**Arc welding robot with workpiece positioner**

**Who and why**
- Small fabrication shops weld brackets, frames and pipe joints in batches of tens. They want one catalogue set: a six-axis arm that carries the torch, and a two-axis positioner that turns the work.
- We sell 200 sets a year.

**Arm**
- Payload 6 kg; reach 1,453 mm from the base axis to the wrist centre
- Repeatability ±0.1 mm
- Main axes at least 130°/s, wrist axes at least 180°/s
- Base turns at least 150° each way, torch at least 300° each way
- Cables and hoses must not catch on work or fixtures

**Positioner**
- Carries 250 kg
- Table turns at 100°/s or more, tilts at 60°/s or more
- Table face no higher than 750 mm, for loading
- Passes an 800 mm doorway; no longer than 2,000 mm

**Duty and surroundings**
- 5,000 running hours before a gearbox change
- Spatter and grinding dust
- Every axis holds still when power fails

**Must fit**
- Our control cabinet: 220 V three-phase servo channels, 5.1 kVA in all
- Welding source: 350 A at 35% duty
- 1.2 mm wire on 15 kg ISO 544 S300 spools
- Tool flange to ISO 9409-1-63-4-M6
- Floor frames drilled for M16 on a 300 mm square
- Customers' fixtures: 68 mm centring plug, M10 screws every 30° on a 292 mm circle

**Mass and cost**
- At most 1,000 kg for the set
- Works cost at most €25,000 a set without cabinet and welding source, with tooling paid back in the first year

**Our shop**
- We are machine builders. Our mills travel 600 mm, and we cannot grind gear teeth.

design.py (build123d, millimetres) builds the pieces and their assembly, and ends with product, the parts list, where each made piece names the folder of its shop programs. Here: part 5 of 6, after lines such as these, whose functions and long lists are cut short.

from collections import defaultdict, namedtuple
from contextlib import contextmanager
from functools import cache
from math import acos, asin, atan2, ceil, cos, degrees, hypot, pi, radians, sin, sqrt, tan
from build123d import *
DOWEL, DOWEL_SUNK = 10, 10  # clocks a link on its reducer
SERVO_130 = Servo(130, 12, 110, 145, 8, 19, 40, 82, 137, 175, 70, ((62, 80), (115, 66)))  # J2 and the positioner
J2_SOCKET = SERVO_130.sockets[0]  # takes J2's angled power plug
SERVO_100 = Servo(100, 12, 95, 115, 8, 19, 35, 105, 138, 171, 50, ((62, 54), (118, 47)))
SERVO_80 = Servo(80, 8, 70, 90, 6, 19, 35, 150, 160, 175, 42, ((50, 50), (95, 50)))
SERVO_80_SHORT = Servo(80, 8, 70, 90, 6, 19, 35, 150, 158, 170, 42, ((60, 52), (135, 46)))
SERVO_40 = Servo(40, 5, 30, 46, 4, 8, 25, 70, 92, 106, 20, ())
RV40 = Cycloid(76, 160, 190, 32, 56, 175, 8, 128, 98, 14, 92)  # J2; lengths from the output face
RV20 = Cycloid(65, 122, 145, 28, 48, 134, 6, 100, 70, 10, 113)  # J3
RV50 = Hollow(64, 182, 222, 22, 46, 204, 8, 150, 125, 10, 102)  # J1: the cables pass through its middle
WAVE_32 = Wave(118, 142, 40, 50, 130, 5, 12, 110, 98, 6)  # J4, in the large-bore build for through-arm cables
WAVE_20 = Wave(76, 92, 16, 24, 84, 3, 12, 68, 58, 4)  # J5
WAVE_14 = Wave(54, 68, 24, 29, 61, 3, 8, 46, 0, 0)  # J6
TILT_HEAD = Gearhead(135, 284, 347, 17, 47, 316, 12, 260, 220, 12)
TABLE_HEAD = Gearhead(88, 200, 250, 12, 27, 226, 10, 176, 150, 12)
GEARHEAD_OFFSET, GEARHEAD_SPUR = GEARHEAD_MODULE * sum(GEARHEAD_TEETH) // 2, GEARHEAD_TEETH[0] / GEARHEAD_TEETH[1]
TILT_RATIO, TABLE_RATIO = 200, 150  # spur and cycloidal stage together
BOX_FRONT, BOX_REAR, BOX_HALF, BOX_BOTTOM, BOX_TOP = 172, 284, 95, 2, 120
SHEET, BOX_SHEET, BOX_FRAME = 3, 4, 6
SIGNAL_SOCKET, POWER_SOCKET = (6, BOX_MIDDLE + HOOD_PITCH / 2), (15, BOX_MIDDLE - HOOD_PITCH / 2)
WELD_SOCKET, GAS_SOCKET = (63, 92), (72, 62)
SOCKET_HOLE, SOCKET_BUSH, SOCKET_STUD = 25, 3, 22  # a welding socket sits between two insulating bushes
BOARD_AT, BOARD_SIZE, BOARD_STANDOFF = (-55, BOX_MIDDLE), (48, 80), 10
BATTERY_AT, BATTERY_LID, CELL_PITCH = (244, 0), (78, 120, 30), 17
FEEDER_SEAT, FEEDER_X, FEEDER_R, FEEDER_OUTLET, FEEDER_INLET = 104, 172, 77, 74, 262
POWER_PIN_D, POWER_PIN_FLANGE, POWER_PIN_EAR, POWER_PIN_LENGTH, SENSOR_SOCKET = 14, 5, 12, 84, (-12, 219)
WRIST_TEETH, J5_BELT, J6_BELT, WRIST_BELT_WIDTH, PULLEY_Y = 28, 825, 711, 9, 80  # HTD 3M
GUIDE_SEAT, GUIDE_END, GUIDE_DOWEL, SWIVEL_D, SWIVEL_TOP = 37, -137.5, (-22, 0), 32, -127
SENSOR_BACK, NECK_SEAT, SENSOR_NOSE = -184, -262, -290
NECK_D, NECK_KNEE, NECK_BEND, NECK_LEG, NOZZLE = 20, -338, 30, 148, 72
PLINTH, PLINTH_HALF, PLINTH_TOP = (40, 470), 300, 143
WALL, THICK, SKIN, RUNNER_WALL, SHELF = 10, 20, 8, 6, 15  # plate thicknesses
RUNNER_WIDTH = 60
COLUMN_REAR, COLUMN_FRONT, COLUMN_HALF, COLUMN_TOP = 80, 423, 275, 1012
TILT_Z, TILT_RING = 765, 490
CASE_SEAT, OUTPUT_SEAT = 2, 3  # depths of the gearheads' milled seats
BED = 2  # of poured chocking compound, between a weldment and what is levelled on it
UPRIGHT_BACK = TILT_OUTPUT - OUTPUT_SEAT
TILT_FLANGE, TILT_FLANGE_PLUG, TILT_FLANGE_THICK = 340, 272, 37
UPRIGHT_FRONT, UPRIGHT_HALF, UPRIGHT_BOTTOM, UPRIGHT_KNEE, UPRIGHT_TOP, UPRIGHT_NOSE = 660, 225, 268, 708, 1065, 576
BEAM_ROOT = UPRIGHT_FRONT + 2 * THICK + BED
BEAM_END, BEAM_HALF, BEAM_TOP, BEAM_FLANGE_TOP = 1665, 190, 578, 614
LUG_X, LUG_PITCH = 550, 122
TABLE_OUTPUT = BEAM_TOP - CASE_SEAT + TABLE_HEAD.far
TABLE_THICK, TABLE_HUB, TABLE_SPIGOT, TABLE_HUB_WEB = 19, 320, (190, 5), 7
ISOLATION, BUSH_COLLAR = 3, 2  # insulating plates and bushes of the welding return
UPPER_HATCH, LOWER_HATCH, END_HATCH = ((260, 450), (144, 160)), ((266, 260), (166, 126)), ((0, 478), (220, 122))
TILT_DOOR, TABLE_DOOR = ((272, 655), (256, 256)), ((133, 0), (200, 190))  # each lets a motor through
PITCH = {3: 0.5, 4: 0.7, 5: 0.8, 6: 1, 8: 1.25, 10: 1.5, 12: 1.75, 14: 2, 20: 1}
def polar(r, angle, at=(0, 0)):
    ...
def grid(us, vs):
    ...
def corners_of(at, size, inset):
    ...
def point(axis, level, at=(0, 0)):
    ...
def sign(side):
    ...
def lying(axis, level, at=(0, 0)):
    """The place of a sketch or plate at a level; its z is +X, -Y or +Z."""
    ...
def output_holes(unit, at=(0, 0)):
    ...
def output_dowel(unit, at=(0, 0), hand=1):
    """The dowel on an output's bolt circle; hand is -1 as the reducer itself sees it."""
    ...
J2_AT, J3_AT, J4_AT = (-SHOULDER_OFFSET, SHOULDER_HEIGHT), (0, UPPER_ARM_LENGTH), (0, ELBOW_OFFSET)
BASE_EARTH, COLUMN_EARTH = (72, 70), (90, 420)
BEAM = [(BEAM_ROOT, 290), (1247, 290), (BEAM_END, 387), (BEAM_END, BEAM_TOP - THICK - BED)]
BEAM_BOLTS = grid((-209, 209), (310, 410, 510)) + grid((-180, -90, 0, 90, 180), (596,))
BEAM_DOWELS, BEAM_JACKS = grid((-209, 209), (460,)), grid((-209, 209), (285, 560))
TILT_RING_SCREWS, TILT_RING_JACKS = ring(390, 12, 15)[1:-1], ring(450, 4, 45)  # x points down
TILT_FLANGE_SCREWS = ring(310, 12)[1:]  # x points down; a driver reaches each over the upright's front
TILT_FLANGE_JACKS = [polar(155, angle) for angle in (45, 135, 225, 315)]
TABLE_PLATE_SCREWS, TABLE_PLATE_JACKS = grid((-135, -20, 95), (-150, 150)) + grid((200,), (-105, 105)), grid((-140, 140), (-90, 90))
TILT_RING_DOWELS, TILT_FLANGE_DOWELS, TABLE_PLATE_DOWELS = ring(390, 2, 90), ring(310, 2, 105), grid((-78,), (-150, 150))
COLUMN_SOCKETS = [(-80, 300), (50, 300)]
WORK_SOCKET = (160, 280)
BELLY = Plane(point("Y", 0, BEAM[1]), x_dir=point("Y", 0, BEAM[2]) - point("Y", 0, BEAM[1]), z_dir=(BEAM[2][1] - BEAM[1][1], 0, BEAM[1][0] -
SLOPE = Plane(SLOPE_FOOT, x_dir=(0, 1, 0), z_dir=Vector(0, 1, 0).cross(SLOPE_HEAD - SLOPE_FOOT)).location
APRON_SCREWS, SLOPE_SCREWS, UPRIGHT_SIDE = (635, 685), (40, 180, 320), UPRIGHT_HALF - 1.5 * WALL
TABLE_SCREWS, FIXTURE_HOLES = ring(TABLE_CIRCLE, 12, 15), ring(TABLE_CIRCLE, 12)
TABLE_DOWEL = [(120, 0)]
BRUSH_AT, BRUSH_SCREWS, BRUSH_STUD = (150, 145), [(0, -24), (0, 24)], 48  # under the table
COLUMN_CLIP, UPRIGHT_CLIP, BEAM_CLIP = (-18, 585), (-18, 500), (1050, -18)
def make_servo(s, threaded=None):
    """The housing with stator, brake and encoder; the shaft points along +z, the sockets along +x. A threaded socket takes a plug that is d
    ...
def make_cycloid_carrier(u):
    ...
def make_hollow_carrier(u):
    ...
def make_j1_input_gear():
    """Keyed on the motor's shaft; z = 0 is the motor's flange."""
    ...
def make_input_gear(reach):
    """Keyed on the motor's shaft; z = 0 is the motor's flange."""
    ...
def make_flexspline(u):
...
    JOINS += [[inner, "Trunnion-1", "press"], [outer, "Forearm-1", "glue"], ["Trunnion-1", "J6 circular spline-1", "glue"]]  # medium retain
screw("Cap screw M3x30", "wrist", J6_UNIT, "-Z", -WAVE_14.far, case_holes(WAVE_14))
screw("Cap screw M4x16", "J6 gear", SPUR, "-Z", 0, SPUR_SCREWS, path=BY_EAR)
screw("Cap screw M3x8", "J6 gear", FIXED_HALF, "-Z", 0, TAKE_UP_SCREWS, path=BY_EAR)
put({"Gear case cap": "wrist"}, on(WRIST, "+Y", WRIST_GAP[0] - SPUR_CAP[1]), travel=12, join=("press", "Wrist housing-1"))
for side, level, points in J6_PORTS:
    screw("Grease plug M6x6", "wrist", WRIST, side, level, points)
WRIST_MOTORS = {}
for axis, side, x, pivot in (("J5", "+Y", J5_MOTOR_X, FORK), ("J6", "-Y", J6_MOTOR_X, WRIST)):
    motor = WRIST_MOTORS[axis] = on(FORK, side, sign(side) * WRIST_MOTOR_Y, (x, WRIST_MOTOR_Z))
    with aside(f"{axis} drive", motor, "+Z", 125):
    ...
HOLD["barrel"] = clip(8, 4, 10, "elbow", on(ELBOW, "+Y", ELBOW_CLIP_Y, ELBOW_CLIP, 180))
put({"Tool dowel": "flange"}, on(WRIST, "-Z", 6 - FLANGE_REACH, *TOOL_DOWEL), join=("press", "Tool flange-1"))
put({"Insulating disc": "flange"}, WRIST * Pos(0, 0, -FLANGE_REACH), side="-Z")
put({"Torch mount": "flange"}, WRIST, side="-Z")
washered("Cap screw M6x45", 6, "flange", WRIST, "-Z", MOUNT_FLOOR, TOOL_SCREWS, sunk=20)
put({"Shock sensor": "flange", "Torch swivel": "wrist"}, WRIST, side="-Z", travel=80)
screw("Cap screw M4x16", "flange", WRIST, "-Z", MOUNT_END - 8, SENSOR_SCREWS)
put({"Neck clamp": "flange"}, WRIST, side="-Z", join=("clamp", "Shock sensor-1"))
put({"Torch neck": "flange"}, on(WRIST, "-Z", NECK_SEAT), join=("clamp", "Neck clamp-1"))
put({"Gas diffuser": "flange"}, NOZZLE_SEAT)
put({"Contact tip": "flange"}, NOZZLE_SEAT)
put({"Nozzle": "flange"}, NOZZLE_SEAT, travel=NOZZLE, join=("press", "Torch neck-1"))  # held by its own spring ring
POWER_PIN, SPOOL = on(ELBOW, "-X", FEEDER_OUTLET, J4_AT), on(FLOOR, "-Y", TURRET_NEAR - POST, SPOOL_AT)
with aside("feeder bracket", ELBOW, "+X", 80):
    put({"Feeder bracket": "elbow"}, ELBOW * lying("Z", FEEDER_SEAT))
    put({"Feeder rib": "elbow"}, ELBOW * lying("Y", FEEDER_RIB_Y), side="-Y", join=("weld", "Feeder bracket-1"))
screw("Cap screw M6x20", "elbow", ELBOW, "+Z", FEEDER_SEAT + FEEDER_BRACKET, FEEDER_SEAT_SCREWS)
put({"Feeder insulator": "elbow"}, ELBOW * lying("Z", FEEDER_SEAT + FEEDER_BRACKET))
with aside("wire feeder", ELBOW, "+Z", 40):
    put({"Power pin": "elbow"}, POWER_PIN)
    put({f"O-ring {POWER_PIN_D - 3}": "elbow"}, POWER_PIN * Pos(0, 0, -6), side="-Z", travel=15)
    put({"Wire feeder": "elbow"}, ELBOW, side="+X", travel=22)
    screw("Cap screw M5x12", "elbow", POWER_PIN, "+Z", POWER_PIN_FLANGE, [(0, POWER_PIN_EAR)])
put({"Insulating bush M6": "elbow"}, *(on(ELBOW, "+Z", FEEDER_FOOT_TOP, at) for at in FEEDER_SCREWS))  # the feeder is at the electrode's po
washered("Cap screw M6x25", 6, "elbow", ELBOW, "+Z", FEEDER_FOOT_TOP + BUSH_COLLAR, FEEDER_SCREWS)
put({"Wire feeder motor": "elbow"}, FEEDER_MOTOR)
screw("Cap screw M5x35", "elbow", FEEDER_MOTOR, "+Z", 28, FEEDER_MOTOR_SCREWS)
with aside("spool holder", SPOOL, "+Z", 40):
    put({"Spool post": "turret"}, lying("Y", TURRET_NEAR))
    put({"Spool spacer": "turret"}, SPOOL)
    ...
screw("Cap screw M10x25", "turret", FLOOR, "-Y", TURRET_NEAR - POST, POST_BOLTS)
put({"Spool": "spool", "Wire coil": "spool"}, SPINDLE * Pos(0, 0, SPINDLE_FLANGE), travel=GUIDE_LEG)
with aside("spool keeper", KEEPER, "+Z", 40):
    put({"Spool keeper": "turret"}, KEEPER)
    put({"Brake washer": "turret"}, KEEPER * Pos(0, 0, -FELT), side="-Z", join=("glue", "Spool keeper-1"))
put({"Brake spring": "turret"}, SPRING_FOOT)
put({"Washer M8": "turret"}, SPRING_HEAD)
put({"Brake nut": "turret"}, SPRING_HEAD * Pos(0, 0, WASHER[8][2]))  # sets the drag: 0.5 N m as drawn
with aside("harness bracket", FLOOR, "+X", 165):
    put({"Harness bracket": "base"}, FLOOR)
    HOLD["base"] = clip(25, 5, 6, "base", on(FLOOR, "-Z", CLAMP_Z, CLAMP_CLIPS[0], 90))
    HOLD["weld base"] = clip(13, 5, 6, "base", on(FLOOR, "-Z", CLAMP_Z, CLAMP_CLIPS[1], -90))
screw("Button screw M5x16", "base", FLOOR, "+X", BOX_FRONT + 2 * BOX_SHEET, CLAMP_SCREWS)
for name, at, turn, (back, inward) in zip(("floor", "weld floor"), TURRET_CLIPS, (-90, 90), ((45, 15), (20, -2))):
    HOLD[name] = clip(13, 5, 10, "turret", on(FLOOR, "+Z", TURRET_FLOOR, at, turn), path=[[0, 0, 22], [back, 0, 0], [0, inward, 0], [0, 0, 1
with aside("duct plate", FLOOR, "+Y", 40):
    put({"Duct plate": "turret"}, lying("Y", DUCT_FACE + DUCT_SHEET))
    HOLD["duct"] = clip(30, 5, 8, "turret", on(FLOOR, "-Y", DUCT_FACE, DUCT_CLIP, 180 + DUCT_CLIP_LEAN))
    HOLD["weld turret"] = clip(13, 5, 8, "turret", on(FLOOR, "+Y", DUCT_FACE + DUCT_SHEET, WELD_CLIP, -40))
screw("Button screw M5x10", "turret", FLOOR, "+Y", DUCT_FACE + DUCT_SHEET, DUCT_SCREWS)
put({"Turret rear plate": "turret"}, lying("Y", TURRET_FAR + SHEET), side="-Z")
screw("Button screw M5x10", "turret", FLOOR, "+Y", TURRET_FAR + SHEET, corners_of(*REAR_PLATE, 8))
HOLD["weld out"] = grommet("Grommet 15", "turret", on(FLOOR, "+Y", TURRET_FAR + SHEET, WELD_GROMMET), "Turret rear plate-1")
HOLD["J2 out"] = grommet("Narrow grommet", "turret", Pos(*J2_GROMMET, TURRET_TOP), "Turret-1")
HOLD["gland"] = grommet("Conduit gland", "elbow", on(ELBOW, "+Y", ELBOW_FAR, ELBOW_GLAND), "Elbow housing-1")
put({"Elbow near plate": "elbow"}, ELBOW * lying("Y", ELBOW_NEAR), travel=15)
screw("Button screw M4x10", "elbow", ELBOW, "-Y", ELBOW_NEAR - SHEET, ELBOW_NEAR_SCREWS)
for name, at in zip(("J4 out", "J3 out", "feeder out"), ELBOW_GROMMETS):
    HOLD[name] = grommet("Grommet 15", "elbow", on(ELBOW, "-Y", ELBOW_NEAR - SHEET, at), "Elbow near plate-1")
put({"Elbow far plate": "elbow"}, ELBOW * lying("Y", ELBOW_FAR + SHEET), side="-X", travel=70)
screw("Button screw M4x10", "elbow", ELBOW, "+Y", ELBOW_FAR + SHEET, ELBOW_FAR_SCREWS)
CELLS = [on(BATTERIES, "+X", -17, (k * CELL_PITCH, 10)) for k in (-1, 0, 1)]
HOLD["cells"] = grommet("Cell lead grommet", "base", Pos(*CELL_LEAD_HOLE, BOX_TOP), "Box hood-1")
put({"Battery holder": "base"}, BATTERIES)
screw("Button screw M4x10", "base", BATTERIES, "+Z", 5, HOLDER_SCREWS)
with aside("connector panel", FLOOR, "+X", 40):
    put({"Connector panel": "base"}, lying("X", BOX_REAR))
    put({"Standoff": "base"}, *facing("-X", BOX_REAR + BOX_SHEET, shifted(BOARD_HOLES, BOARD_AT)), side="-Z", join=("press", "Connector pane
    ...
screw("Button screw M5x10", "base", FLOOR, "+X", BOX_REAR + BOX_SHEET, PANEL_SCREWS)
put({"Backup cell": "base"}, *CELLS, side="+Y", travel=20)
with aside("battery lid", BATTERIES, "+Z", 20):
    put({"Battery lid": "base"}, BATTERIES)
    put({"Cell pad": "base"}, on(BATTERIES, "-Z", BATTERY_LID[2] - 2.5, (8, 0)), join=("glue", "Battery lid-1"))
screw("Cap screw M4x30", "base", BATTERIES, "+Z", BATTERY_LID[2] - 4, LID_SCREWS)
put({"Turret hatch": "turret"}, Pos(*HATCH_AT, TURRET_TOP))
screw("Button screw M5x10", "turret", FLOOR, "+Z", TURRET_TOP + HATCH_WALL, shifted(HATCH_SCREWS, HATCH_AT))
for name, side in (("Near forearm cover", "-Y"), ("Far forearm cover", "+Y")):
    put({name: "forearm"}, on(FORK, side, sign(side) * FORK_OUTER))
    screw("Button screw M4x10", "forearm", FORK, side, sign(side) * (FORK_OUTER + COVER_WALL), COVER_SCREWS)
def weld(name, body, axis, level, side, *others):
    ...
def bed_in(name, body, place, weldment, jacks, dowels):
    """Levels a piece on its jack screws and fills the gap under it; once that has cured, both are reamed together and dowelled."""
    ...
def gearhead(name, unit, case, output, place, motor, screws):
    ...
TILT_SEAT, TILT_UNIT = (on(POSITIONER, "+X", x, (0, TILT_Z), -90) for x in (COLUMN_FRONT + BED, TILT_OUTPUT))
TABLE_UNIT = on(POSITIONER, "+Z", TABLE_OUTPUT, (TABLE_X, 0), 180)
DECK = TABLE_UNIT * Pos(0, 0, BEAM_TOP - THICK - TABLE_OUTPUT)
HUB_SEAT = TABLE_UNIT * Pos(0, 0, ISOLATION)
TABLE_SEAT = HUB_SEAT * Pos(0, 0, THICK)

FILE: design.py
TILT_MOTOR, TABLE_MOTOR = TILT_UNIT * Pos(GEARHEAD_OFFSET, 0, -TILT_HEAD.length), TABLE_UNIT * Pos(GEARHEAD_OFFSET, 0, -TABLE_HEAD.length)
BRUSH = TABLE_UNIT * Pos(*BRUSH_AT, BEAM_TOP + ISOLATION - TABLE_OUTPUT)
BY_HATCH = [[length * v for v in toward(POSITIONER, side)] for side, length in (("+X", 170), ("-Y", 480))]
with aside("positioner", POSITIONER, "-X", 600):
    weld("Floor plate", "base", "Z", 0, "+Z")
    weld("Plinth end", "base", "X", PLINTH[0], "-Z", "Floor plate-1")
    weld("Plinth end", "base", "X", PLINTH[1] - WALL, "+Z", "Floor plate-1")
    weld("Plinth side", "base", "Y", WALL - PLINTH_HALF, "+Z", "Floor plate-1", "Plinth end-1", "Plinth end-2")
    weld("Plinth side", "base", "Y", PLINTH_HALF, "-Z", "Floor plate-1", "Plinth end-1", "Plinth end-2")
    for k, y in enumerate((RUNNER_WIDTH / 2 - PLINTH_HALF, PLINTH_HALF - RUNNER_WIDTH / 2), 1):
        put({"Runner top": "base"}, POSITIONER * Pos(0, y), join=("weld", "Floor plate-1", "Plinth end-2"))
        weld("Runner side", "base", "Y", y - RUNNER_WIDTH / 2 + RUNNER_WALL, "+Z", "Floor plate-1", f"Runner top-{k}")
        weld("Runner side", "base", "Y", y + RUNNER_WIDTH / 2, "-Z", "Floor plate-1", f"Runner top-{k}")
    weld("Plinth top", "base", "Z", PLINTH_TOP - THICK, "+Z", "Plinth end-1", "Plinth end-2", "Plinth side-1", "Plinth side-2")
    weld("Column back", "base", "Z", 0, "+Z", "Plinth top-1")
    weld("Column front", "base", "X", COLUMN_FRONT - THICK, "+Z", "Plinth top-1", "Column back-1")
    weld("Column near side", "base", "Y", WALL - COLUMN_HALF, "+Z", "Plinth top-1", "Column front-1", "Column back-1")
    weld("Column far side", "base", "Y", COLUMN_HALF, "-Z", "Plinth top-1", "Column front-1", "Column back-1")
    weld("Tilt pointer", "base", "X", COLUMN_FRONT, "+Z", "Column front-1")
    put({"Tilt ring": "base"}, TILT_SEAT)
    bed_in("Tilt ring", "base", TILT_SEAT, "Column front-1", TILT_RING_JACKS, TILT_RING_DOWELS)
    screw("Cap screw M12x30", "base", TILT_SEAT, "+Z", THICK - 12, TILT_RING_SCREWS)
    HOLD["column"] = clip(22, 5, 10, "base", on(POSITIONER, "+X", COLUMN_REAR + SKIN, COLUMN_CLIP), sunk=360)
    current_socket("Work socket", on(POSITIONER, "-X", COLUMN_REAR, WORK_SOCKET), SKIN, path=BY_HATCH)
    put({"Earth screw M5x8": "base"}, on(POSITIONER, "+X", COLUMN_REAR + SKIN, COLUMN_EARTH), path=BY_HATCH)
    gearhead("Tilt", TILT_HEAD, "base", "cradle", TILT_UNIT, TILT_MOTOR, "Cap screw M12x45")
    dowel("cradle", TILT_UNIT, "+Z", 0, output_dowel(TILT_HEAD), "Tilt gearhead output-1")
    with aside("upright", POSITIONER, "+X", 50):
        weld("Upright back", "cradle", "X", UPRIGHT_BACK, "+Z")
        weld("Upright bottom", "cradle", "Z", UPRIGHT_BOTTOM, "-Z", "Upright back-1")
        for hand in (-1, 1):
            weld("Upright side", "cradle", "Y", hand * UPRIGHT_SIDE + WALL / 2, "+X", "Upright back-1", "Upright bottom-1")
        weld("Upright top", "cradle", "Z", UPRIGHT_TOP - WALL, "+Z", "Upright back-1", "Upright side-1", "Upright side-2")
        weld("Upright front", "cradle", "X", UPRIGHT_FRONT, "+Z", "Upright bottom-1", "Upright side-1", "Upright side-2")
        for k, turn in ((1, 180), (2, 0)):
            root = on(POSITIONER, "+X", LUG_X, (0, TILT_Z), turn) * Pos(UPRIGHT_SIDE + WALL / 2, 0)
            put({"Lug": "cradle"}, *(root * Pos(0, way * LUG_PITCH) for way in (-1, 1)), side="+X", join=("weld", f"Upright side-{k}"))
            put({"Lug gusset": "cradle"}, *(root * lying("Y", way * (LUG_PITCH - 43) + WALL / 2) for way in (-1, 1)), side="+X", join=("weld", f"Upright side-{k}"))
        put({"Tilt flange": "cradle"}, TILT_UNIT * Pos(0, 0, -OUTPUT_SEAT), path=[[30 * v for v in toward(TILT_UNIT)], [0, 0, 40], [180 * v for v in toward(TILT_UNIT)]])
        bed_in("Tilt flange", "cradle", TILT_UNIT * Pos(0, 0, THICK + BED - OUTPUT_SEAT), "Upright back-1", TILT_FLANGE_JACKS, TILT_FLANGE_DOWELS)
        screw("Cap screw M12x30", "cradle", TILT_UNIT, "+Z", TILT_FLANGE_THICK - OUTPUT_SEAT, TILT_FLANGE_SCREWS, sunk=150)
    screw("Cap screw M12x55", "cradle", TILT_UNIT, "+Z", TILT_FLANGE_THICK - OUTPUT_SEAT, output_holes(TILT_HEAD), sunk=180)
    HOLD["upright"] = clip(22, 5, 10, "cradle", on(POSITIONER, "+X", UPRIGHT_BACK + THICK, UPRIGHT_CLIP), sunk=180)
    with aside("beam", POSITIONER, "+X", 50):
        weld("Beam flange", "cradle", "X", BEAM_ROOT - THICK, "+Z")
        weld("Beam belly", "cradle", "Z", 0, "+X", "Beam flange-1")
        weld("Beam side", "cradle", "Y", WALL - BEAM_HALF, "+Z", "Beam flange-1", "Beam belly-1")
        weld("Beam side", "cradle", "Y", BEAM_HALF, "-Z", "Beam flange-1", "Beam belly-1")
        put({"Beam shelf": "cradle"}, DECK * Pos(0, 0, -SHELF - BED), join=("weld", "Beam belly-1", "Beam side-1", "Beam side-2"))
        put({"Beam top": "cradle"}, DECK, join=("weld", "Beam flange-1", "Beam side-1", "Beam side-2"))
        HOLD["beam"] = clip(22, 5, 10, "cradle", on(POSITIONER, "+Z", BEAM[0][1] + SKIN, BEAM_CLIP, 90), path=[[0, 0, 100], [420 * v for v in toward(POSITIONER, "-X")]])
    bed_in("Beam", "cradle", POSITIONER * lying("X", BEAM_ROOT - THICK), "Upright front-1", BEAM_JACKS, BEAM_DOWELS)
    screw("Cap screw M12x40", "cradle", POSITIONER, "+X", BEAM_ROOT, BEAM_BOLTS)
    put({"Table plate": "cradle"}, DECK)
    bed_in("Table plate", "cradle", DECK, "Beam shelf-1", TABLE_PLATE_JACKS, TABLE_PLATE_DOWELS)
    screw("Cap screw M12x30", "cradle", DECK, "+Z", THICK - 12, TABLE_PLATE_SCREWS)
    gearhead("Table", TABLE_HEAD, "cradle", "table", TABLE_UNIT, TABLE_MOTOR, "Cap screw M10x35")
    put({"Brush insulator": "cradle"}, BRUSH * Pos(0, 0, -ISOLATION))
    put({"Earth brush": "cradle"}, BRUSH)
    put({"Insulating bush M6": "cradle"}, *(on(BRUSH, "+Z", 6, at) for at in BRUSH_SCREWS))
    washered("Cap screw M6x25", 6, "cradle", BRUSH, "+Z", 6 + BUSH_COLLAR, BRUSH_SCREWS)
    put({"Table insulator": "table"}, TABLE_UNIT)
    put({"Table hub": "table"}, HUB_SEAT)
    put({"Insulating bush M12": "table"}, *(on(HUB_SEAT, "+Z", TABLE_HUB_WEB, at) for at in output_holes(TABLE_HEAD)))
    washered("Cap screw M12x35", 12, "table", HUB_SEAT, "+Z", TABLE_HUB_WEB + BUSH_COLLAR, output_holes(TABLE_HEAD), sunk=5)
    dowel("table", TABLE_SEAT, "+Z", 0, TABLE_DOWEL, "Table hub-1")
    put({"Table": "table"}, TABLE_SEAT)
    screw("Cap screw M6x20", "table", TABLE_SEAT, "+Z", TABLE_THICK - 10, TABLE_SCREWS)
    sockets("Positioner socket", POSITIONER, "-X", COLUMN_REAR, COLUMN_SOCKETS)
    put({"Upright apron": "cradle"}, POSITIONER * lying("X", UPRIGHT_FRONT))
    screw("Button screw M5x30", "cradle", POSITIONER, "+X", UPRIGHT_FRONT + THICK, grid((-UPRIGHT_SIDE, UPRIGHT_SIDE), APRON_SCREWS))
    put({"Upright cover": "cradle"}, POSITIONER * SLOPE)
    screw("Button screw M5x10", "cradle", POSITIONER * SLOPE, "+Z", SHEET, grid((-UPRIGHT_SIDE, UPRIGHT_SIDE), SLOPE_SCREWS))
    for name, body, hatch, place in (
        ("Upper hatch", "base", UPPER_HATCH, lying("Y", -COLUMN_HALF)),
        ("Lower hatch", "base", LOWER_HATCH, lying("Y", -COLUMN_HALF)),
        ("End hatch", "cradle", END_HATCH, lying("X", BEAM_END)),
        ("Table motor door", "cradle", TABLE_DOOR, BELLY),
    ):
        put({name: body}, POSITIONER * place)
        screw("Button screw M5x10", body, POSITIONER * place, "+Z", 2, corners_of(*hatch, 8))
    put({"Tilt motor door": "base"}, POSITIONER * lying("Y", COLUMN_HALF + 2), side="-Z")
    screw("Button screw M5x10", "base", POSITIONER, "+Y", COLUMN_HALF + 2, corners_of(*TILT_DOOR, 8))


# ---------------------------------------------------------------- wiring
WELD_AMPS = round(350 * sqrt(0.35))  # 350 A at 35% duty


def spot(frame, x=0, y=0, z=0):
    return [round(v, 3) for v in (frame * Pos(x, y, z)).position]


def spots(frame, *points):
    return [spot(frame, *p) for p in points]


def end(copy, by, frame, at, side, **words):
    return {"on": copy, "by": by, "at": spot(frame, *at), "out": toward(frame, side), **words}


def breakout(frame, at, side):
    return {"at": spot(frame, *at), "along": toward(frame, side)}


def bulkhead(copy, wall, frame, at, side):
    return end(wall, "heavy-duty", frame, at, side, drawn=copy, amps=10, keyed="coding pins", fitted_in_place=True)


def motor_ends(axis, copy, place, size, plugs, **words):
    sides = zip(("power", "encoder"), size.sockets, plugs)
    return {f"{axis} {kind}": end(copy, plug, place, (out, 0, -back), "+X", keyed="keyway", fitted_in_place=True, **words) for kind, (back, out), plug in sides}


def motor_cables(axis, power_pin, signals, signal_pin, mm2, d, amps):
    """The two cables of a servo: phases, earth and brake; encoder supply, data, battery and the screen's drain."""
    phases = [(f"{axis}_{name}", colour, amps) for name, colour in (("U", "brown"), ("V", "black"), ("W", "grey"))]
    power = phases + [("PE", "green-yellow", 0), (f"{axis}_BRAKE", "red", 0.5), ("0V", "blue", 0.5)]
    data = "SD" + axis.removeprefix("J")
    encoder = [("+5V", "red", 0.1), ("GND", "black", 0.1), (data + "_P", "blue", 0.01), (data + "_N", "violet", 0.01), ("VBAT", "orange", 0.001), ("GND", "white", 0.001), ("SHIELD", "green", 0)]
    cores = lambda lines, first: [[net, str(first + k), str(k + 1), colour, load] for k, (net, colour, load) in enumerate(lines)]
    return [
        {"kind": f"6x{mm2} 600 V robot cable", "d": d, "from": "power", "to": f"{axis} power", "cores": cores(power, power_pin)},
        {"kind": "6x0.14 screened twisted-pair robot cable", "d": 4.4, "from": signals, "to": f"{axis} encoder", "cores": cores(encoder, signal_pin)},
    ]


def single_cores(cable, mm2):
    """A power cable's cores without their jacket, where it would be too stiff for the loop; the brake's are 0.5 mm2."""
    size = lambda pin: mm2 if int(pin) < 5 else 0.5
    return [[net, f"{cable['from']}.{a}", f"{cable['to']}.{b}", f"{size(b)} mm2 {colour} PTFE flex 600 V", amps] for net, a, b, colour, amps in cable["cores"]]


ARM_CABLES = ((1.5, 8.6, 7.1), (1.5, 8.6, 8.5), (0.5, 6.2, 3.8), (0.5, 6.2, 2.6), (0.25, 5, 1.1), (0.25, 5, 1.1))  # J1 to J6: mm2, across, amps
WRIST_PAIRS = {"power": ("Micro-Fit 2x6", (-112, 40, 76)), "encoder": ("Nano-Fit 2x7", (-112, 40, 96))}  # in the elbow, behind its near plate
CELL_PAIRS = [(226.5 - 5 * k, 6, BOX_TOP + 2.5) for k in (1, 2, 3)]  # under the battery lid


def wrist_pairs(side, other):
    """One half of each plug pair at which the forearm's wiring parts from the arm's."""
    return {f"wrist {kind}": end("Elbow housing-1", plug, ELBOW, at, side, mates=f"{other}.wrist {kind}", row=[0, 1, 0], fitted_in_place=True) for kind, (plug, at) in WRIST_PAIRS.items()}


def parted(cable, n):
    """The nth wrist motor's cable, up to its plug pair and on from it."""
    pair, first = "wrist " + cable["to"].split()[1], n * len(cable["cores"])
    before = [[net, a, str(first + int(b)), *rest] for net, a, b, *rest in cable["cores"]]
    beyond = [[net, str(first + int(b)), b, *rest] for net, _, b, *rest in cable["cores"]]
    return cable | {"to": pair, "cores": before}, cable | {"from": pair, "cores": beyond}


def axis_cables(k):
    return motor_cables(f"J{k + 1}", 6 * k + 1, "main axes" if k < 3 else "wrist axes", 7 * (k % 3) + 1, *ARM_CABLES[k])

def arm_harness():
    back = BOX_REAR + BOX_SHEET
    ends = {
        "power": bulkhead("Power socket-1", "Connector panel-1", FLOOR, (back - 9, *POWER_SOCKET), "-X"),
        "earth": end("Earth screw M5x10-1", "ring M5", FLOOR, (BOX_FRONT + BOX_SHEET, *BASE_EARTH), "-Y", row=[1, 0, 0]),
        "main axes": {"board": "Battery board-1", "ref": "J1", "keyed": "white housing", "fitted_in_place": True},
        "wrist axes": {"board": "Battery board-1", "ref": "J2", "keyed": "marked sleeve", "fitted_in_place": True},
        "gas in": end("Gas coupling-1", "fitting", FLOOR, (back - 10, *GAS_SOCKET), "-X"),
        "gas out": end("Wire feeder-1", "fitting", ELBOW, (130, 8, 145), "-X"),
        "feeder": end("Wire feeder-1", "M17", ELBOW, (130, -16, 145), "-X", fitted_in_place=True),
        **motor_ends("J1", "J1 motor-1", J1_MOTOR, SERVO_100, ("M12 power", "M12 8"), exit=[0, -1, 0]),
        **motor_ends("J3", "J3 motor-1", J3_MOTOR, SERVO_80, ("M12 power", "M12 8"), exit=toward(ELBOW * Rot(0, 0, 25), "-X")),
        **motor_ends("J4", "J4 motor-1", J4_MOTOR, SERVO_80_SHORT, ("M12 power", "M12 8"), exit=toward(ELBOW, "+X")),
        **wrist_pairs("+X", "Wrist"),
    }
    ends |= motor_ends("J2", "J2 motor-1", J2_MOTOR, SERVO_130, ("M23", "M12 8"), exit=[1, 0, 0])
    ends["J2 power"] = end("J2 motor-1", "M23", J2_PLUG, (22, 0, 56), "+X", drawn="Motor plug-1", keyed="keyway", fitted_in_place=True)
    holds = {name: HOLD[name] for name in ("base", "floor", "duct", "high", "gland", "J2 out", "J3 out", "J4 out", "feeder out")}
    holds |= {
        "box": breakout(FLOOR, (186, -14, 37), "-X"),
        "elbow": breakout(ELBOW, (-146, 30, 114), "-Y"),
    }
    runs = [
        # The slack in the box lets the connector panel come 100 off with everything plugged in.
        {"via": ["power", 225, [245, 18, 32], [218, 42, 24], [222, 70, 40], [245, 52, 60], [240, 10, 56], [215, -12, 42], "box"], "cover": "ties"},
        ["power", 250, [250, 20, 50], [255, 70, 40], [215, 84, 45], [195, 60, 56], "earth"],
        ["main axes", 200, [225, -70, 95], [205, -80, 60], [215, -40, 36], "box"],
        ["wrist axes", 200, [228, -76, 70], [205, -82, 30], [218, -40, 24], "box"],
        ["gas in", 240, [245, 74, 62], [225, 50, 62], [232, 10, 70], [225, -14, 50], "box"],
        ["box", 52, "base"],
        # Both bundles rise loose through J1's hollow centre, and take its turn as twist.
        {"via": ["base", 570, [80, -20, 28], [30, -18, 34], [6, -14, 70], [6, -14, 180], [2, -20, 240], [4, -48, 266], [14, -76, 236], [50, -78, 200], "floor"], "cover": "braid"},
        ["base", 630, [80, -8, 26], [25, 2, 30], [6, 9, 70], [6, 9, 180], [0, 24, 236], [2, 70, 258], [4, 122, 230], [-26, 156, 206], [-66, 165, 218], "duct"],
        {"via": ["floor", 115, [160, -62, 200], "J1 power"], "cover": "sleeve"},
        ["floor", 175, [160, -72, 205], [168, -72, 255], "J1 encoder"],
        {"via": ["floor", 395, [160, -76, 196], [182, -76, 228], [150, -77, 258], [95, -77, 240], [45, -77, 230], [10, -77, 256], "J2 out"], "cover": "sleeve"},
        {"via": ["J2 out", 350, [0, -72, 400], [-45, -70, 520], "J2 power"], "cover": "sleeve"},
        ["J2 out", 330, [2, -80, 390], [-50, -118, 495], "J2 encoder"],
        {"via": ["duct", 778, [-108, 164, 320], [-140, 146, 420], *spots(SHOULDER, (8, 140, 110), (18, 135, 300), (3, 138, 490)), "high"], "cover": "conduit 22"},
        {"via": ["high", 365, *spots(ELBOW, (-10, 145, 40), (-60, 168, 120), (-118, 150, 160)), "gland"], "cover": "conduit 22"},
        ["gland", 100, *spots(ELBOW, (-138, 72, 142)), "elbow"],
        ["elbow", 115, *spots(ELBOW, (-138, -15, 100), (-118, -34, 95)), "J4 out"],
        ["elbow", 160, *spots(ELBOW, (-140, -12, 98), (-120, -34, 80), (-85, -33, 74)), "J3 out"],
        ["elbow", 150, *spots(ELBOW, (-136, -12, 102), (-115, -31, 94), (-85, -32, 95)), "feeder out"],
        ["J4 out", 93, "J4 power"],
        ["J4 out", 148, "J4 encoder"],
        ["J3 out", 76, "J3 power"],
        ["J3 out", 105, "J3 encoder"],
        ["feeder out", 200, *spots(ELBOW, (-45, -88, 104), (0, -62, 116), (40, -26, 138)), "feeder"],
        ["feeder out", 260, *spots(ELBOW, (-45, -86, 106), (0, -52, 118), (60, -2, 138)), "gas out"],
        ["elbow", 185, *spots(ELBOW, (-130, 0, 92), (-90, -4, 78), (-62, 18, 84)), "wrist power"],
        ["elbow", 185, *spots(ELBOW, (-130, 0, 102), (-90, -6, 98), (-58, 16, 98)), "wrist encoder"],
    ]
    cables, singles = [], []
    for k, (mm2, *_) in enumerate(ARM_CABLES):
        power, encoder = axis_cables(k) if k < 4 else (parted(cable, k - 4)[0] for cable in axis_cables(k))
        cables += [encoder] if k < 2 else [power, encoder]
        singles += single_cores(power, mm2) if k < 2 else []
    feeder = (("FEED+", "red", 3.3), ("FEED-", "black", 3.3), ("GAS_VALVE", "yellow", 0.2), ("0V", "blue", 0.2), ("SHOCK_A", "white", 0.02), ("SHOCK_B", "grey", 0.02))
    cables += [
        {"kind": "6x0.5 robot cable", "d": 5.6, "from": "power", "to": "feeder", "cores": [[net, str(37 + k), str(k + 1), colour, amps] for k, (net, colour, amps) in enumerate(feeder)]},
        {"kind": "nylon hose 6x4", "d": 6, "from": "gas in", "to": "gas out"},
    ]
    wires = [["PE", "power.43", "earth.1", "1.5 mm2 green-yellow"], *singles]
    return {"name": "Arm", "after": "Elbow near plate-1", "ends": ends, "holds": holds, "runs": runs, "cables": cables, "wires": wires}


def welding_harness():
    """The lead runs warm, so it has clips and a way of its own, and is changed by itself."""
    rise = [[80, 26, 28], [25, 14, 24], [-15, 0, 62], [-15, -2, 180], [-16, -10, 250], [-42, -24, 302], [-90, -22, 308], [-124, -4, 264], [-108, 30, 212], [-56, 62, 195], [10, 76, 192]]
    return {
        "name": "Welding lead",
        "after": "Elbow near plate-1",
        "ends": {
            "socket": end("Welding socket-1", "screw", FLOOR, (BOX_REAR + BOX_SHEET + SOCKET_BUSH - SOCKET_STUD, *WELD_SOCKET), "-X", mm2=50),
            "feeder": end("Power pin-1", "screw", POWER_PIN, (7, 9, 36), "+Y", mm2=50),
        },
        "holds": {name: HOLD[f"weld {name}"] for name in ("base", "floor", "out", "turret", "low", "high")},
        "runs": [
            ["socket", 262, [225, 60, 98], [205, 20, 100], [222, -4, 82], [222, 22, 56], [185, 32, 44], "base"],
            ["base", 848, *rise, "floor"],
            ["floor", 116, [135, 72, 204], "out"],
            ["out", 340, [158, 160, 222], [100, 196, 220], [0, 194, 220], [-55, 190, 234], "turret"],
            ["turret", 310, [-112, 215, 400], "low"],
            ["low", 410, "high"],
            ["high", 375, *spots(ELBOW, (40, 180, 40), (55, 120, 120), (45, 40, 138)), "feeder"],
        ],
        "wires": [["WELD+", "socket.1", "feeder.1", "50 mm2 black flex", WELD_AMPS]],
    }


def wrist_harness():
    ends = wrist_pairs("-X", "Arm")
    for k, (kind, plug) in enumerate((("power", "Micro-Fit 2x3"), ("encoder", "Nano-Fit 2x4"))):
        for n, axis in enumerate(("J5", "J6"), 1):
            ends[f"{axis} {kind}"] = end(f"Wrist motor-{n}", plug, WRIST_MOTORS[axis], (7 - 14 * k, 0, -SERVO_40.length), "-Z", keyed="axis label", fitted_in_place=True)
    holds = {"elbow": breakout(ELBOW, (-168, 62, 126), "+Z"), "barrel": HOLD["barrel"], "forearm": HOLD["root"]}
    # A U rolls round the barrel, over its whole length. Its ends are held behind the far plate and in the motor room, and nowhere between.
    j4_loop = [spot(ELBOW, x, *polar(r, angle, J4_AT)) for x, r, angle in ((-140, 62, 55), (-140, 62, 95), (-140, 62, 135), (-140, 62, 190), (-153, 62, 218), (-183, 62, 230), (-213, 62, 218), (-226, 62, 190), (-226, 59, 150), (-226, 59, 110), (-246, 55, 79))]
    runs = [
        ["wrist power", 80, "elbow"],
        ["wrist encoder", 66, "elbow"],
        ["elbow", 105, "barrel"],
        ["barrel", 495, *j4_loop, "forearm"],
        ["forearm", 130, *spots(FORK, (396, 0, 56), (396, -40, 64), (384, -62, 68)), "J5 power"],
        ["forearm", 150, *spots(FORK, (396, 0, 58), (396, -45, 70), (376, -68, 72)), "J5 encoder"],
        ["forearm", 175, *spots(FORK, (395, 14, 68), (385, 24, 98), (345, 42, 98), (324, 60, 78)), "J6 power"],
        ["forearm", 195, *spots(FORK, (395, 10, 68), (385, 18, 99), (340, 40, 99), (312, 62, 80)), "J6 encoder"],
    ]
    fine = ({"kind": "6x0.14 600 V thin-wall ETFE robot cable", "d": 3.4}, {"kind": "6x0.08 screened twisted-pair ETFE robot cable", "d": 3.2})
    cables = [parted(cable, n)[1] | size for n in (0, 1) for cable, size in zip(axis_cables(4 + n), fine)]
    return {"name": "Wrist", "after": HOLD["barrel"]["by"], "ends": ends, "holds": holds, "runs": runs, "cables": cables}


def signal_harness():
    nets = ["+5V", "GND", "+5V", "GND"] + [f"SD{n}_{line}" for n in range(1, 7) for line in "PN"] + ["SHIELD"]
    colours = ["red", "black"] * 2 + ["blue", "violet"] * 6 + ["green"]
    cores = [[net, str(k), str(k), colour, 0.3 if k < 5 else 0.01] for k, (net, colour) in enumerate(zip(nets, colours), 1)]
    return {
        "name": "Signal link",
        "after": "Battery board-1",
        "ends": {"socket": bulkhead("Signal socket-1", "Connector panel-1", FLOOR, (BOX_REAR + BOX_SHEET - 9, *SIGNAL_SOCKET), "-X"), "board": {"board": "Battery board-1", "ref": "J3"}},
        "runs": [["socket", 150, [240, -2, 84], [226, -26, 62], [240, -50, 43], "board"]],
        "cables": [{"kind": "16x0.14 screened twisted-pair cable", "d": 7, "from": "socket", "to": "board", "cores": cores}],
    }


def cell_harness(k):
    """A cell's own lead, which is unplugged under the battery lid."""
    x, _, z = CELL_PAIRS[k - 1]
    plug = end("Box hood-1", "PicoBlade 2", FLOOR, CELL_PAIRS[k - 1], "+Y", mates=f"Cell link.cell {k}", row=[1, 0, 0], keyed="any cell fits any of the three")
    return {
        "name": f"Cell lead {k}",
        "after": "Backup cell-1",
        "ends": {"cell": end(f"Backup cell-{k}", "lead", CELLS[k - 1], (0, 0, 0), "-Z"), "plug": plug},
        "runs": [{"via": ["cell", 120 - CELL_PITCH * k, [x, 28, z + 14], [x, 42, z + 10], [x, 34, z], "plug"], "cover": "twisted"}],
        "wires": [[f"CELL{k}", "cell.1", "plug.1", "AWG26 red", 0.001], ["GND", "cell.2", "plug.2", "AWG26 black", 0.001]],
    }


def cell_link():
    ends, runs, wires = {}, [], []
    for k, at in enumerate(CELL_PAIRS, 1):
        ends[f"cell {k}"] = end("Box hood-1", "PicoBlade 2", FLOOR, at, "-Y", mates=f"Cell lead {k}.plug", row=[1, 0, 0], keyed="any cell fits any of the three")
        ends[f"board {k}"] = {"board": "Battery board-1", "ref": f"J{k + 3}", "keyed": "any plug fits any of the three"}
        runs += [[f"cell {k}", 54, [at[0], -26, BOX_TOP + 12], "grommet"], ["grommet", 180, [205, -50, 98], [195, -74, 104], [225, -84, 106], [245, -60, 100], f"board {k}"]]
        wires += [[net, f"cell {k}.{pin}", f"board {k}.{pin}", f"AWG26 {colour}", 0.001] for net, pin, colour in ((f"CELL{k}", 1, "red"), ("GND", 2, "black"))]
    return {"name": "Cell link", "after": "Battery holder-1", "ends": ends, "holds": {"grommet": HOLD["cells"]}, "runs": runs, "wires": wires}


def torch_harness():
    lead = [*spots(FORK, (430, 0, 0), (260, 0, -18), (110, 2, -14), (20, 4, -10)), *spots(WRIST, (0, 0, -60))]
    contact = [["SHOCK_A", "1", "1", "white", 0.02], ["SHOCK_B", "3", "2", "grey", 0.02]]
    return {
        "name": "Torch cable",
        "after": "Wire feeder motor-1",
        "ends": {
            "feeder": end("Power pin-1", "mould", POWER_PIN, (0, 0, POWER_PIN_LENGTH), "+Z"),
            "sensor": end("Wire feeder-1", "M8 3", ELBOW, (FEEDER_OUTLET, *SENSOR_SOCKET), "-X"),
            "torch": end("Torch swivel-1", "lead", WRIST, (0, 0, SWIVEL_TOP), "+Z"),
        },
        "holds": {"fork": breakout(POWER_PIN, (0, 0, POWER_PIN_LENGTH + 20), "+Z")},
        "runs": [["feeder", 20, "fork"], ["sensor", 90, "fork"], {"via": ["fork", 796, *lead, "torch"], "cover": "grey spiral"}],
        "cables": [
            {"kind": "torch robot cable 350 A with wire liner and gas way", "d": 16, "from": "feeder", "to": "torch"},
            {"kind": "2x0.25 robot cable", "d": 3.6, "from": "sensor", "to": "torch", "cores": contact},
        ],
    }


def positioner_harness():
    sockets = {kind: bulkhead(copy, "Column back-1", POSITIONER, (COLUMN_REAR + 9, *at), "+X") for kind, copy, at in zip(("signal", "power"), ("Signal socket-2", "Positioner socket-1"), COLUMN_SOCKETS)}
    motors = {**motor_ends("tilt", "Positioner motor-1", TILT_MOTOR, SERVO_130, ("M23", "M12 8")), **motor_ends("table", "Positioner motor-2", TABLE_MOTOR, SERVO_130, ("M23", "M12 8"))}
    current = {
        "work": end("Work socket-1", "screw", POSITIONER, (COLUMN_REAR - SOCKET_BUSH + SOCKET_STUD, *WORK_SOCKET), "+X", mm2=50),
        "earth": end("Earth screw M5x8-1", "ring M5", POSITIONER, (COLUMN_REAR + SKIN, *COLUMN_EARTH), "-Z", row=toward(POSITIONER, "+X")),
        "brush": end("Earth brush-1", "screw", BRUSH, (0, 0, -BRUSH_STUD), "-Z", mm2=50),
    }
    return {
        "name": "Positioner",
        "after": "Positioner socket-1",
        "ends": sockets | motors | current,
        "holds": {name: HOLD[name] for name in ("column", "upright", "beam")},
        "runs": [
            ["power", 345, *spots(POSITIONER, (230, 20, 350)), "tilt power"],
            ["signal", 350, *spots(POSITIONER, (200, -45, 360)), "tilt encoder"],
            ["power", 355, *spots(POSITIONER, (160, 35, 360), (110, 5, 470)), "column"],
            ["signal", 365, *spots(POSITIONER, (160, -60, 360), (110, -12, 470)), "column"],
            {"via": ["column", 865, *spots(POSITIONER, (140, 0, 720), (260, 0, TILT_Z), (500, 0, TILT_Z), (580, 0, 690), (535, 0, 570)), "upright"], "cover": "braid"},
            {"via": ["upright", 630, *spots(POSITIONER, (560, 0, 410), (700, 0, 375), (950, 0, 310)), "beam"], "cover": "braid"},
            ["beam", 255, "table power"],
            ["beam", 260, "table encoder"],
            ["power", 190, *spots(POSITIONER, (150, 60, 335), (110, 88, 365)), "earth"],
            ["work", 425, *spots(POSITIONER, (165, 135, 350), (115, 25, 470)), "column"],
            ["beam", 460, *spots(POSITIONER, (1160, -30, 325), (1300, -125, 410)), "brush"],
        ],
        "wires": [["WORK", "work.1", "brush.1", "50 mm2 black flex", WELD_AMPS], ["PE", "power.43", "earth.1", "1.5 mm2 green-yellow"]],
        "cables": motor_cables("tilt", 1, "signal", 1, 1.5, 8.6, 8.5) + motor_cables("table", 7, "signal", 8, 1.5, 8.6, 8.5),
    }


HARNESSES = [arm_harness(), welding_harness(), wrist_harness(), signal_harness(), cell_link(), *(cell_harness(k) for k in (1, 2, 3)), torch_harness(), positioner_harness()]

# ---------------------------------------------------------------- bill of materials
RED, ORANGE, BLACK, YELLOW = "#e0211c paint", "#e23a14 plastic", "#1b1c1e paint", "#f2e65a paint"
STEEL, ALLOY, BRIGHT = "mild steel S235", "aluminium 6061-T6", "aluminium"
MADE = {
    ("cast iron", BLACK): ["Base"],
    ("ductile iron", RED): ["Turret"],
    ("aluminium A356", RED): ["Upper arm", "Elbow housing", "Belt cover", "Forearm", "Wrist housing"],
    (ALLOY, RED): ["J4 motor plate", "Gear case lid", "Wrist cap"],
    (ALLOY, "#2a2b2d anodised aluminium"): ["Spool spacer", "Spool spindle"],
    (ALLOY, BRIGHT): ["J1 hub", "J4 pulley", "J4 motor pulley", "Wrist pulley", "Pulley flange"],
    ("alloy steel 42CrMo4", "blackened steel"): ["Trunnion", "Tool flange", "Stop lug"],
    ("aluminium 7075-T6", "#2a2b2d anodised aluminium"): ["J4 shaft"],
    ("alloy steel 42CrMo4", "steel"): ["J6 spur gear", "J6 take-up gear", "J6 layshaft"],  # bar hardened and tempered to 30 HRC: no quench follows the hob
    (STEEL, "zinc steel"): ["Wrist motor plate", "J4 nut plate", "Bearing keeper", "Harness bracket", "Bottom plate"],
    (STEEL, BLACK): ["Box hood", "Box floor", "Box front", "Box frame", "Connector panel", "Duct plate", "Turret rear plate", "Elbow near plate", "Elbow far plate", "Feeder bracket", "Feeder rib", "Spool post", "Guide arm"],
    (STEEL, RED): [
        *("Floor plate", "Plinth end", "Plinth side", "Plinth top", "Runner top", "Runner side", "Column front", "Column back", "Column near side", "Column far side", "Tilt ring", "Tilt pointer"),
        *("Upright back", "Upright bottom", "Upright side", "Upright top", "Upright front", "Upright apron", "Upright cover", "Lug", "Lug gusset", "Beam flange", "Beam belly", "Beam side", "Beam top", "Table hub"),
        *("Tilt flange", "Beam shelf", "Table plate"),
    ],
    (STEEL, YELLOW): ["Upper hatch", "Lower hatch", "End hatch", "Tilt motor door", "Table motor door"],
    (STEEL, "#55575a blackened steel"): ["Table"],
    ("ABS V0", "#1b1c1e plastic"): ["Near forearm cover", "Far forearm cover"],
    ("ABS V0", ORANGE): ["Turret hatch"],
    ("PETG", "clear"): ["Spool cover"],
    ("PA12", "#1b1c1e plastic"): ["Battery holder", "Battery lid", "Spool keeper"],
    ("acetal (POM)", "#1b1c1e plastic"): ["Wrist cable guide", "J1 guard tube"],
    ("acetal (POM)", "light grey plastic"): ["Feeder insulator", "Brush insulator"],
    ("ABS", "#1b1c1e plastic"): ["J4 guard tube"],
    ("phenolic laminate", "#2a2b2d plastic"): ["Insulating disc", "Torch mount", "Table insulator"],
    ("felt", "black felt"): ["Brake washer", "J4 wiper"],
    ("stainless steel 304", "stainless steel"): ["Brake spring"],
    ("FR4", "green"): ["Battery board"],
}


def motor_name(frame, kw, torque, brake, speed="3000 rpm"):
    return f"AC servo motor {frame} frame 220 V {kw} kW {torque} N m {speed}, with shaft seal, 24 V brake {brake} N m and 17-bit multi-turn absolute encoder"


def thread(male, d, pitch, a, b):
    return {"male": male, "d": d, "pitch": pitch, "from": list(a), "to": list(b)}


def tapped(shape):
    """The threads of a bought unit's tapped holes."""
    holes = [(cut, at) for cut in shape.cuts if cut["kind"] == "tap" for at in cut["points"]]
    return [thread(False, c["d"], PITCH[c["d"]], point(c["side"], c["level"], at), point(c["side"], c["level"] - sign(c["side"]) * c["depth"], at)) for c, at in holes]


def bought(name, grams, finish="steel", material="steel", threads=()):
    return {"bought": name, "grams": grams, "finish": finish, "material": material, **({"threads": list(threads)} if threads else {})}

def bill_of_materials():
    pieces = {name: {"folder": name.lower().replace(" ", "_").replace("-", "_"), "material": material, "finish": finish} for (material, finish), names in MADE.items() for name in names}
    threaded = "3000 rpm, threaded power socket"
    for name, rating, grams in (("J1", (100, 1.5, 4.8, 8), 5600), ("J2", (130, 2, 6.4, 12, threaded), 7800), ("J3", (80, 0.75, 2.4, 3.2), 3300), ("J4", (80, 0.4, 1.3, 1.5), 2500), ("Wrist", (40, 0.1, 0.32, 0.35), 650), ("Positioner", (130, 2, 6.4, 12), 7800)):
        pieces[f"{name} motor"] = bought(motor_name(*rating), 0.75 * grams, BLACK)
        pieces[f"{name} motor rotor"] = bought(motor_name(*rating), 0.25 * grams)
    pieces["J2 motor"]["threads"] = tapped(make_servo(SERVO_130, J2_SOCKET))
    for size, unit, torque, grams in (("40E", RV40, 412, 9300), ("20E", RV20, 167, 4700)):
        name = f"cycloidal reducer RV-{size}-121, {torque} N m, with angular contact main bearings, lip seal and input gear"
        pieces[f"Reducer {size} case"] = bought(name, 0.4 * grams)
        pieces[f"Reducer {size} carrier"] = bought(name, 0.6 * grams, threads=tapped(make_cycloid_carrier(unit)))
        pieces[f"Reducer {size} input gear"] = bought(name, 280, threads=tapped(make_input_gear(unit.motor - 8)))
    name = "hollow cycloidal reducer size 50C, 121:1 with its centre gear and input gear, 490 N m, with angular contact main bearings, lip seal and centre tube"
    pieces["Reducer 50C case"] = bought(name, 5900)
    pieces["Reducer 50C carrier"] = bought(name, 8300, threads=tapped(make_hollow_carrier(RV50)))
    pieces["Reducer 50C centre gear"] = bought(name, 1300)
    pieces["Reducer 50C input gear"] = bought(name, 140, threads=tapped(make_j1_input_gear()))
    for axis, unit, model, grams in (("J4", WAVE_32, "size 32, 50:1, hollow shaft", 2700), ("J5", WAVE_20, "size 20, 80:1, flat, input shaft", 720), ("J6", WAVE_14, "size 14, 50:1, high torque, input shaft, output flange", 480)):
        name = f"strain wave reducer {model}, with crossed roller bearing and seals"
        pieces[f"{axis} circular spline"] = bought(name, 0.45 * grams)
        pieces[f"{axis} flexspline"] = bought(name, 0.35 * grams, threads=tapped(make_flexspline(unit)))
        pieces[f"{axis} wave generator"] = bought(name, 0.2 * grams, threads=tapped(make_wave_generator(unit)))
    for axis, unit, model, grams in (("Tilt", TILT_HEAD, f"200C, {TILT_RATIO}:1, 1960 N m", 66000), ("Table", TABLE_HEAD, f"100C, {TABLE_RATIO}:1, 980 N m", 24000)):
        name = f"hollow cycloidal reducer gearhead size {model}, with main bearings, seals and spur input"
        case, gear, output = make_gearhead_case(unit), make_gearhead_gear(unit), make_gearhead_output(unit)
        density = grams / (case.volume + gear.volume + output.volume)  # the unit's mass, shared by volume
        pieces[f"{axis} gearhead case"] = bought(name, round(density * case.volume, -2), RED, threads=tapped(case))
        pieces[f"{axis} centre gear"] = bought(name, round(density * gear.volume, -2))
        pieces[f"{axis} gearhead output"] = bought(name, round(density * output.volume, -2), RED, threads=tapped(output))
        pieces[f"{axis} input gear"] = bought(name, 150, threads=tapped(make_input_gear(44)))
    for kind, name, grams in (("Layshaft", "BEARING 6901", 11), ("Pivot", "thin ball bearing 6814-2RS 70x90x10", 135), ("Flange", "crossed roller bearing RB6013 60x90x13", 300)):
        pieces[f"{kind} bearing inner ring"] = bought(name, 0.4 * grams)
        pieces[f"{kind} bearing outer ring"] = bought(name, 0.6 * grams)
    for seat, grams in (("Tilt ring", 330), ("Tilt flange", 110), ("Beam", 410), ("Table plate", 310)):
        pieces[f"{seat} bed"] = bought(f"steel-filled epoxy chocking resin, 130 MPa, {grams} g poured in place", grams, RED, "resin")
    bevels = "bevel gear set module 1.5, 24 and 48 teeth, case-hardened and ground, DIN 3965 grade 5"
    feeder = "four-roll wire feeder with gas valve and a through-wired M8 socket for the shock sensor, for wire 0.8 to 1.6"
    torch = "through-arm torch body with endless rotary union 350 A and shock sensor, 24 V contact on slip rings"
    spool = "spool of welding wire ER70S-6 1.2 mm, 15 kg"
    neck_end = Pos(0, 0, NECK_SEAT - NECK_KNEE) * Rot(0, NECK_BEND, 0) * Pos(0, 0, NECK_LEG - NOZZLE)
    pieces |= {
        "Bevel pinion": bought(bevels, 55),
        "Bevel wheel": bought(bevels, 500, threads=tapped(make_bevel_wheel())),
        "J4 belt": bought("toothed belt HTD 470-5M-15", 28, "black rubber", "rubber CR"),
        "J5 belt": bought(f"toothed belt HTD {J5_BELT}-3M-9", 18, "black rubber", "rubber CR"),
        "J6 belt": bought(f"toothed belt HTD {J6_BELT}-3M-9", 16, "black rubber", "rubber CR"),
        "Flange seal": bought("shaft lip seal 80x92x7", 12, "black rubber", "rubber NBR"),
        "Centre seal": bought("shaft lip seal 60x72x8", 12, "black rubber", "rubber NBR"),
        "Guide seal": bought("rotary quad ring seal 39.34x2.62", 1, "black rubber", "rubber NBR"),
        "Gear case cap": bought("gearbox sealing cap 52x7", 14, "#d8261c rubber", "rubber NBR"),
        "Preload washer": bought("wave spring washer for a 24 mm bearing seat, 2 free, 45 N at 1", 0.5, "blackened steel", "spring steel"),
        "Grease nipple": bought("grease nipple DIN 71412 A M6", 3, "zinc steel", threads=[thread(True, 6, 1, (0, 0, 0), (0, 0, -5.5))]),
        "Shock sensor": bought(torch, 680, "#2a2b2d plastic", "aluminium"),
        "Torch swivel": bought(torch, 260, "brass", "brass"),
        "Neck clamp": bought("torch neck clamp with screw", 70, "brass", "brass"),
        "Torch neck": bought("MIG torch neck 350 A, 30 degrees", 330, "stainless steel", "copper", [thread(False, 10, 1, (neck_end * Pos(0, 0, 16)).position, (neck_end * Pos(0, 0, 4)).position)]),
        "Gas diffuser": bought("gas diffuser M10x1 to M6", 25, "brass", "brass", [thread(True, 10, 1, (0, 0, 16), (0, 0, 6)), thread(False, 6, 1, (0, 0, 44), (0, 0, 34))]),
        "Contact tip": bought("contact tip M6, 1.2 mm", 12, "copper", "copper", [thread(True, 6, 1, (0, 0, 44), (0, 0, 36))]),
        "Nozzle": bought("insulated push-on gas nozzle, 16 mm", 65, "stainless steel", "copper"),
        "Power pin": bought("flanged torch cable power pin, 14 mm", 155, "brass", "brass"),
        "Wire feeder": bought(feeder, 2300, BRIGHT, "aluminium", tapped(make_wire_feeder())),
        "Wire feeder motor": bought("disc-armature feeder motor 24 V 80 W, plugs into the feeder", 1700, "#c9c6a4 paint"),
        "Spool": bought(spool, 700, "#232426 plastic", "PS"),
        "Wire coil": bought(spool, 15000, "copper"),
        "Wire guide": bought("curved insulating inlet of the wire conduit, 12 mm", 14, "black plastic", "PA6"),
        "Motor plug": bought("angled servo plug M23, 8 pins, keyed", 70, "black plastic", "zinc", [thread(True, 20, 1, (0, 0, 0), (0, 0, -7))]),
        "Power socket": bought("heavy-duty bulkhead socket 10B, modular: 8 pins 16 A, 36 pins 10 A and earth, 400 V, coded", 200, "#b9bba8 paint", "aluminium"),
        "Positioner socket": bought("heavy-duty bulkhead socket 10B, modular: 8 pins 40 A, 12 pins 10 A and earth, 400 V, coded", 200, "#b9bba8 paint", "aluminium"),
        "Signal socket": bought("heavy-duty bulkhead socket 6B, 24 pins, screened, coded", 120, "#b9bba8 paint", "aluminium"),
        "Welding socket": bought("welding panel socket 35-50 with rubber shroud, 400 A", 90, "black plastic", "brass", [thread(True, 20, 1, (0, 0, 0), (0, 0, -SOCKET_STUD))]),
        "Work socket": bought("work return panel socket 35-50, 400 A", 90, "black plastic", "brass", [thread(True, 20, 1, (0, 0, 0), (0, 0, -SOCKET_STUD))]),
        "Socket bush": bought("insulating bush of a welding panel socket 35-50", 3, "black plastic", "bakelite"),
        "Insulating bush M6": bought("insulating flanged bush M6, epoxy glass", 1, "green plastic", "FR4"),
        "Insulating bush M12": bought("insulating flanged bush M12, epoxy glass", 3, "green plastic", "FR4"),
        "Pinion shim": bought("shim ring 14x20, picked from 0.1 to 0.5 to set the mounting distance", 0.3),
        "Wheel shim": bought("shim ring 60x66, picked from 0.1 to 0.5 to set the backlash", 1.4),
        "Socket nut": bought("thin lock nut M20x1", 7, "brass", "brass", [thread(False, 20, 1, (0, 0, 0), (0, 0, 5))]),
        "Gas coupling": bought("gas bulkhead coupling M8 for hose 6x4", 15, "brass", "brass", [thread(True, 8, 1.25, (0, 0, 0), (0, 0, -10))]),
        "Backup cell": bought("primary lithium thionyl chloride cell ER14505 3.6 V 2.4 Ah with lead and plug", 19, "orange plastic"),
        "Earth brush": bought("sprung welding earth brush 400 A in its holder", 280, "copper", "brass"),
        "Bumper": bought("polyurethane buffer 25x25 with M8 stud", 22, "#d8261c rubber", "TPU", [thread(True, 8, 1.25, (0, 0, 0), (0, 0, -10))]),
        "Stop lug sleeve": bought("polyurethane buffer sleeve 15.5x25x15", 5, "black rubber", "TPU"),
        "Stop pin sleeve": bought("polyurethane buffer sleeve 15.5x25x23", 8, "#d8261c rubber", "TPU"),
        "Grommet 15": bought("rubber cable bush for a 15 mm hole", 2, "black rubber", "rubber NBR"),
        "Narrow grommet": bought("rubber cable bush for a 15 mm hole, 8 mm bore", 2, "black rubber", "rubber NBR"),
        "Bend relief bush": bought("rubber bend relief bush for a 15 mm hole, 8 mm bore", 5, "black rubber", "rubber NBR"),
        "Cell lead grommet": bought("rubber cable bush for a 15 mm hole, 4 mm bore", 2, "black rubber", "rubber NBR"),
        "Conduit gland": bought("conduit bush for a 32 mm hole", 6, "black rubber", "rubber NBR"),
        "Cover sleeve": bought("compression limiter 8.4x15x2", 2, "zinc steel"),
        "Cell pad": bought("self-adhesive foam pad 30x50x15", 2, "black rubber", "foam"),
        "Coupling nut": {"bought": "ISO4035 M8"},
        "Brake nut": {"bought": "ISO7040 M8"},
        "Keeper pin": {"bought": "ISO2338 4x24"},
        "Stop pin": {"bought": "ISO2338 16x40"},
        "Diamond pin": bought(f"diamond locating pin {DOWEL}x{2 * DOWEL_SUNK}, hardened, shank m6, head e8", 10),
        "Seat dowel": {"bought": "ISO2338 12x40"},
        "Lid dowel": {"bought": "ISO2338 3x10"},
        "Tool dowel": {"bought": "ISO2338 6x18"},
        "Standoff": {"bought": f"STANDOFF M3x{BOARD_STANDOFF}"},
    }
    standards = {"Earth screw": "ISO7380 {}", "Cap screw": "ISO4762 {}", "Button screw": "ISO7380 {}", "Set screw": "ISO4026 {}", "Grease plug": "ISO4026 {}", "Blanking plug": "ISO4026 {}", "Jack screw": "ISO4026 {}", "Washer": "ISO7089 {}"}
    for name in PLACES:
        kind, _, size = name.rpartition(" ")
        if kind in standards:
            pieces[name] = {"bought": standards[kind].format(size), "finish": "blackened steel"}
        elif kind == "O-ring":
            pieces[name] = {"bought": f"ORING {size}x2", "material": "rubber NBR"}
        elif kind == "Cable clip":
            pieces[name] = bought(f"P-clip DIN 3016, {size} mm", 2 + int(size) / 3, "zinc steel")
    return pieces


# ---------------------------------------------------------------- joints and drives
def hinge(name, parent, child, place, *limits, **words):
    return {"name": name, "type": "hinge", "on": parent, "moves": child, "at": list(place.position), "axis": toward(place), **({"range": limits} if limits else {}), **words}


def spinner(name, parent, place):
    return hinge(name, parent, name, place)


def couple(follows, drive, a, b, **words):
    return {"follows": follows, "drive": drive, "between": [a, b], **words}


def drive(joint, motor, copy, rated, peak, speed, **words):
    return {"joint": joint, "by": [f"{motor} motor-{copy}", f"{motor} motor rotor-{copy}"], "rated": rated, "peak": peak, "speed": speed, "brake": True, **words}
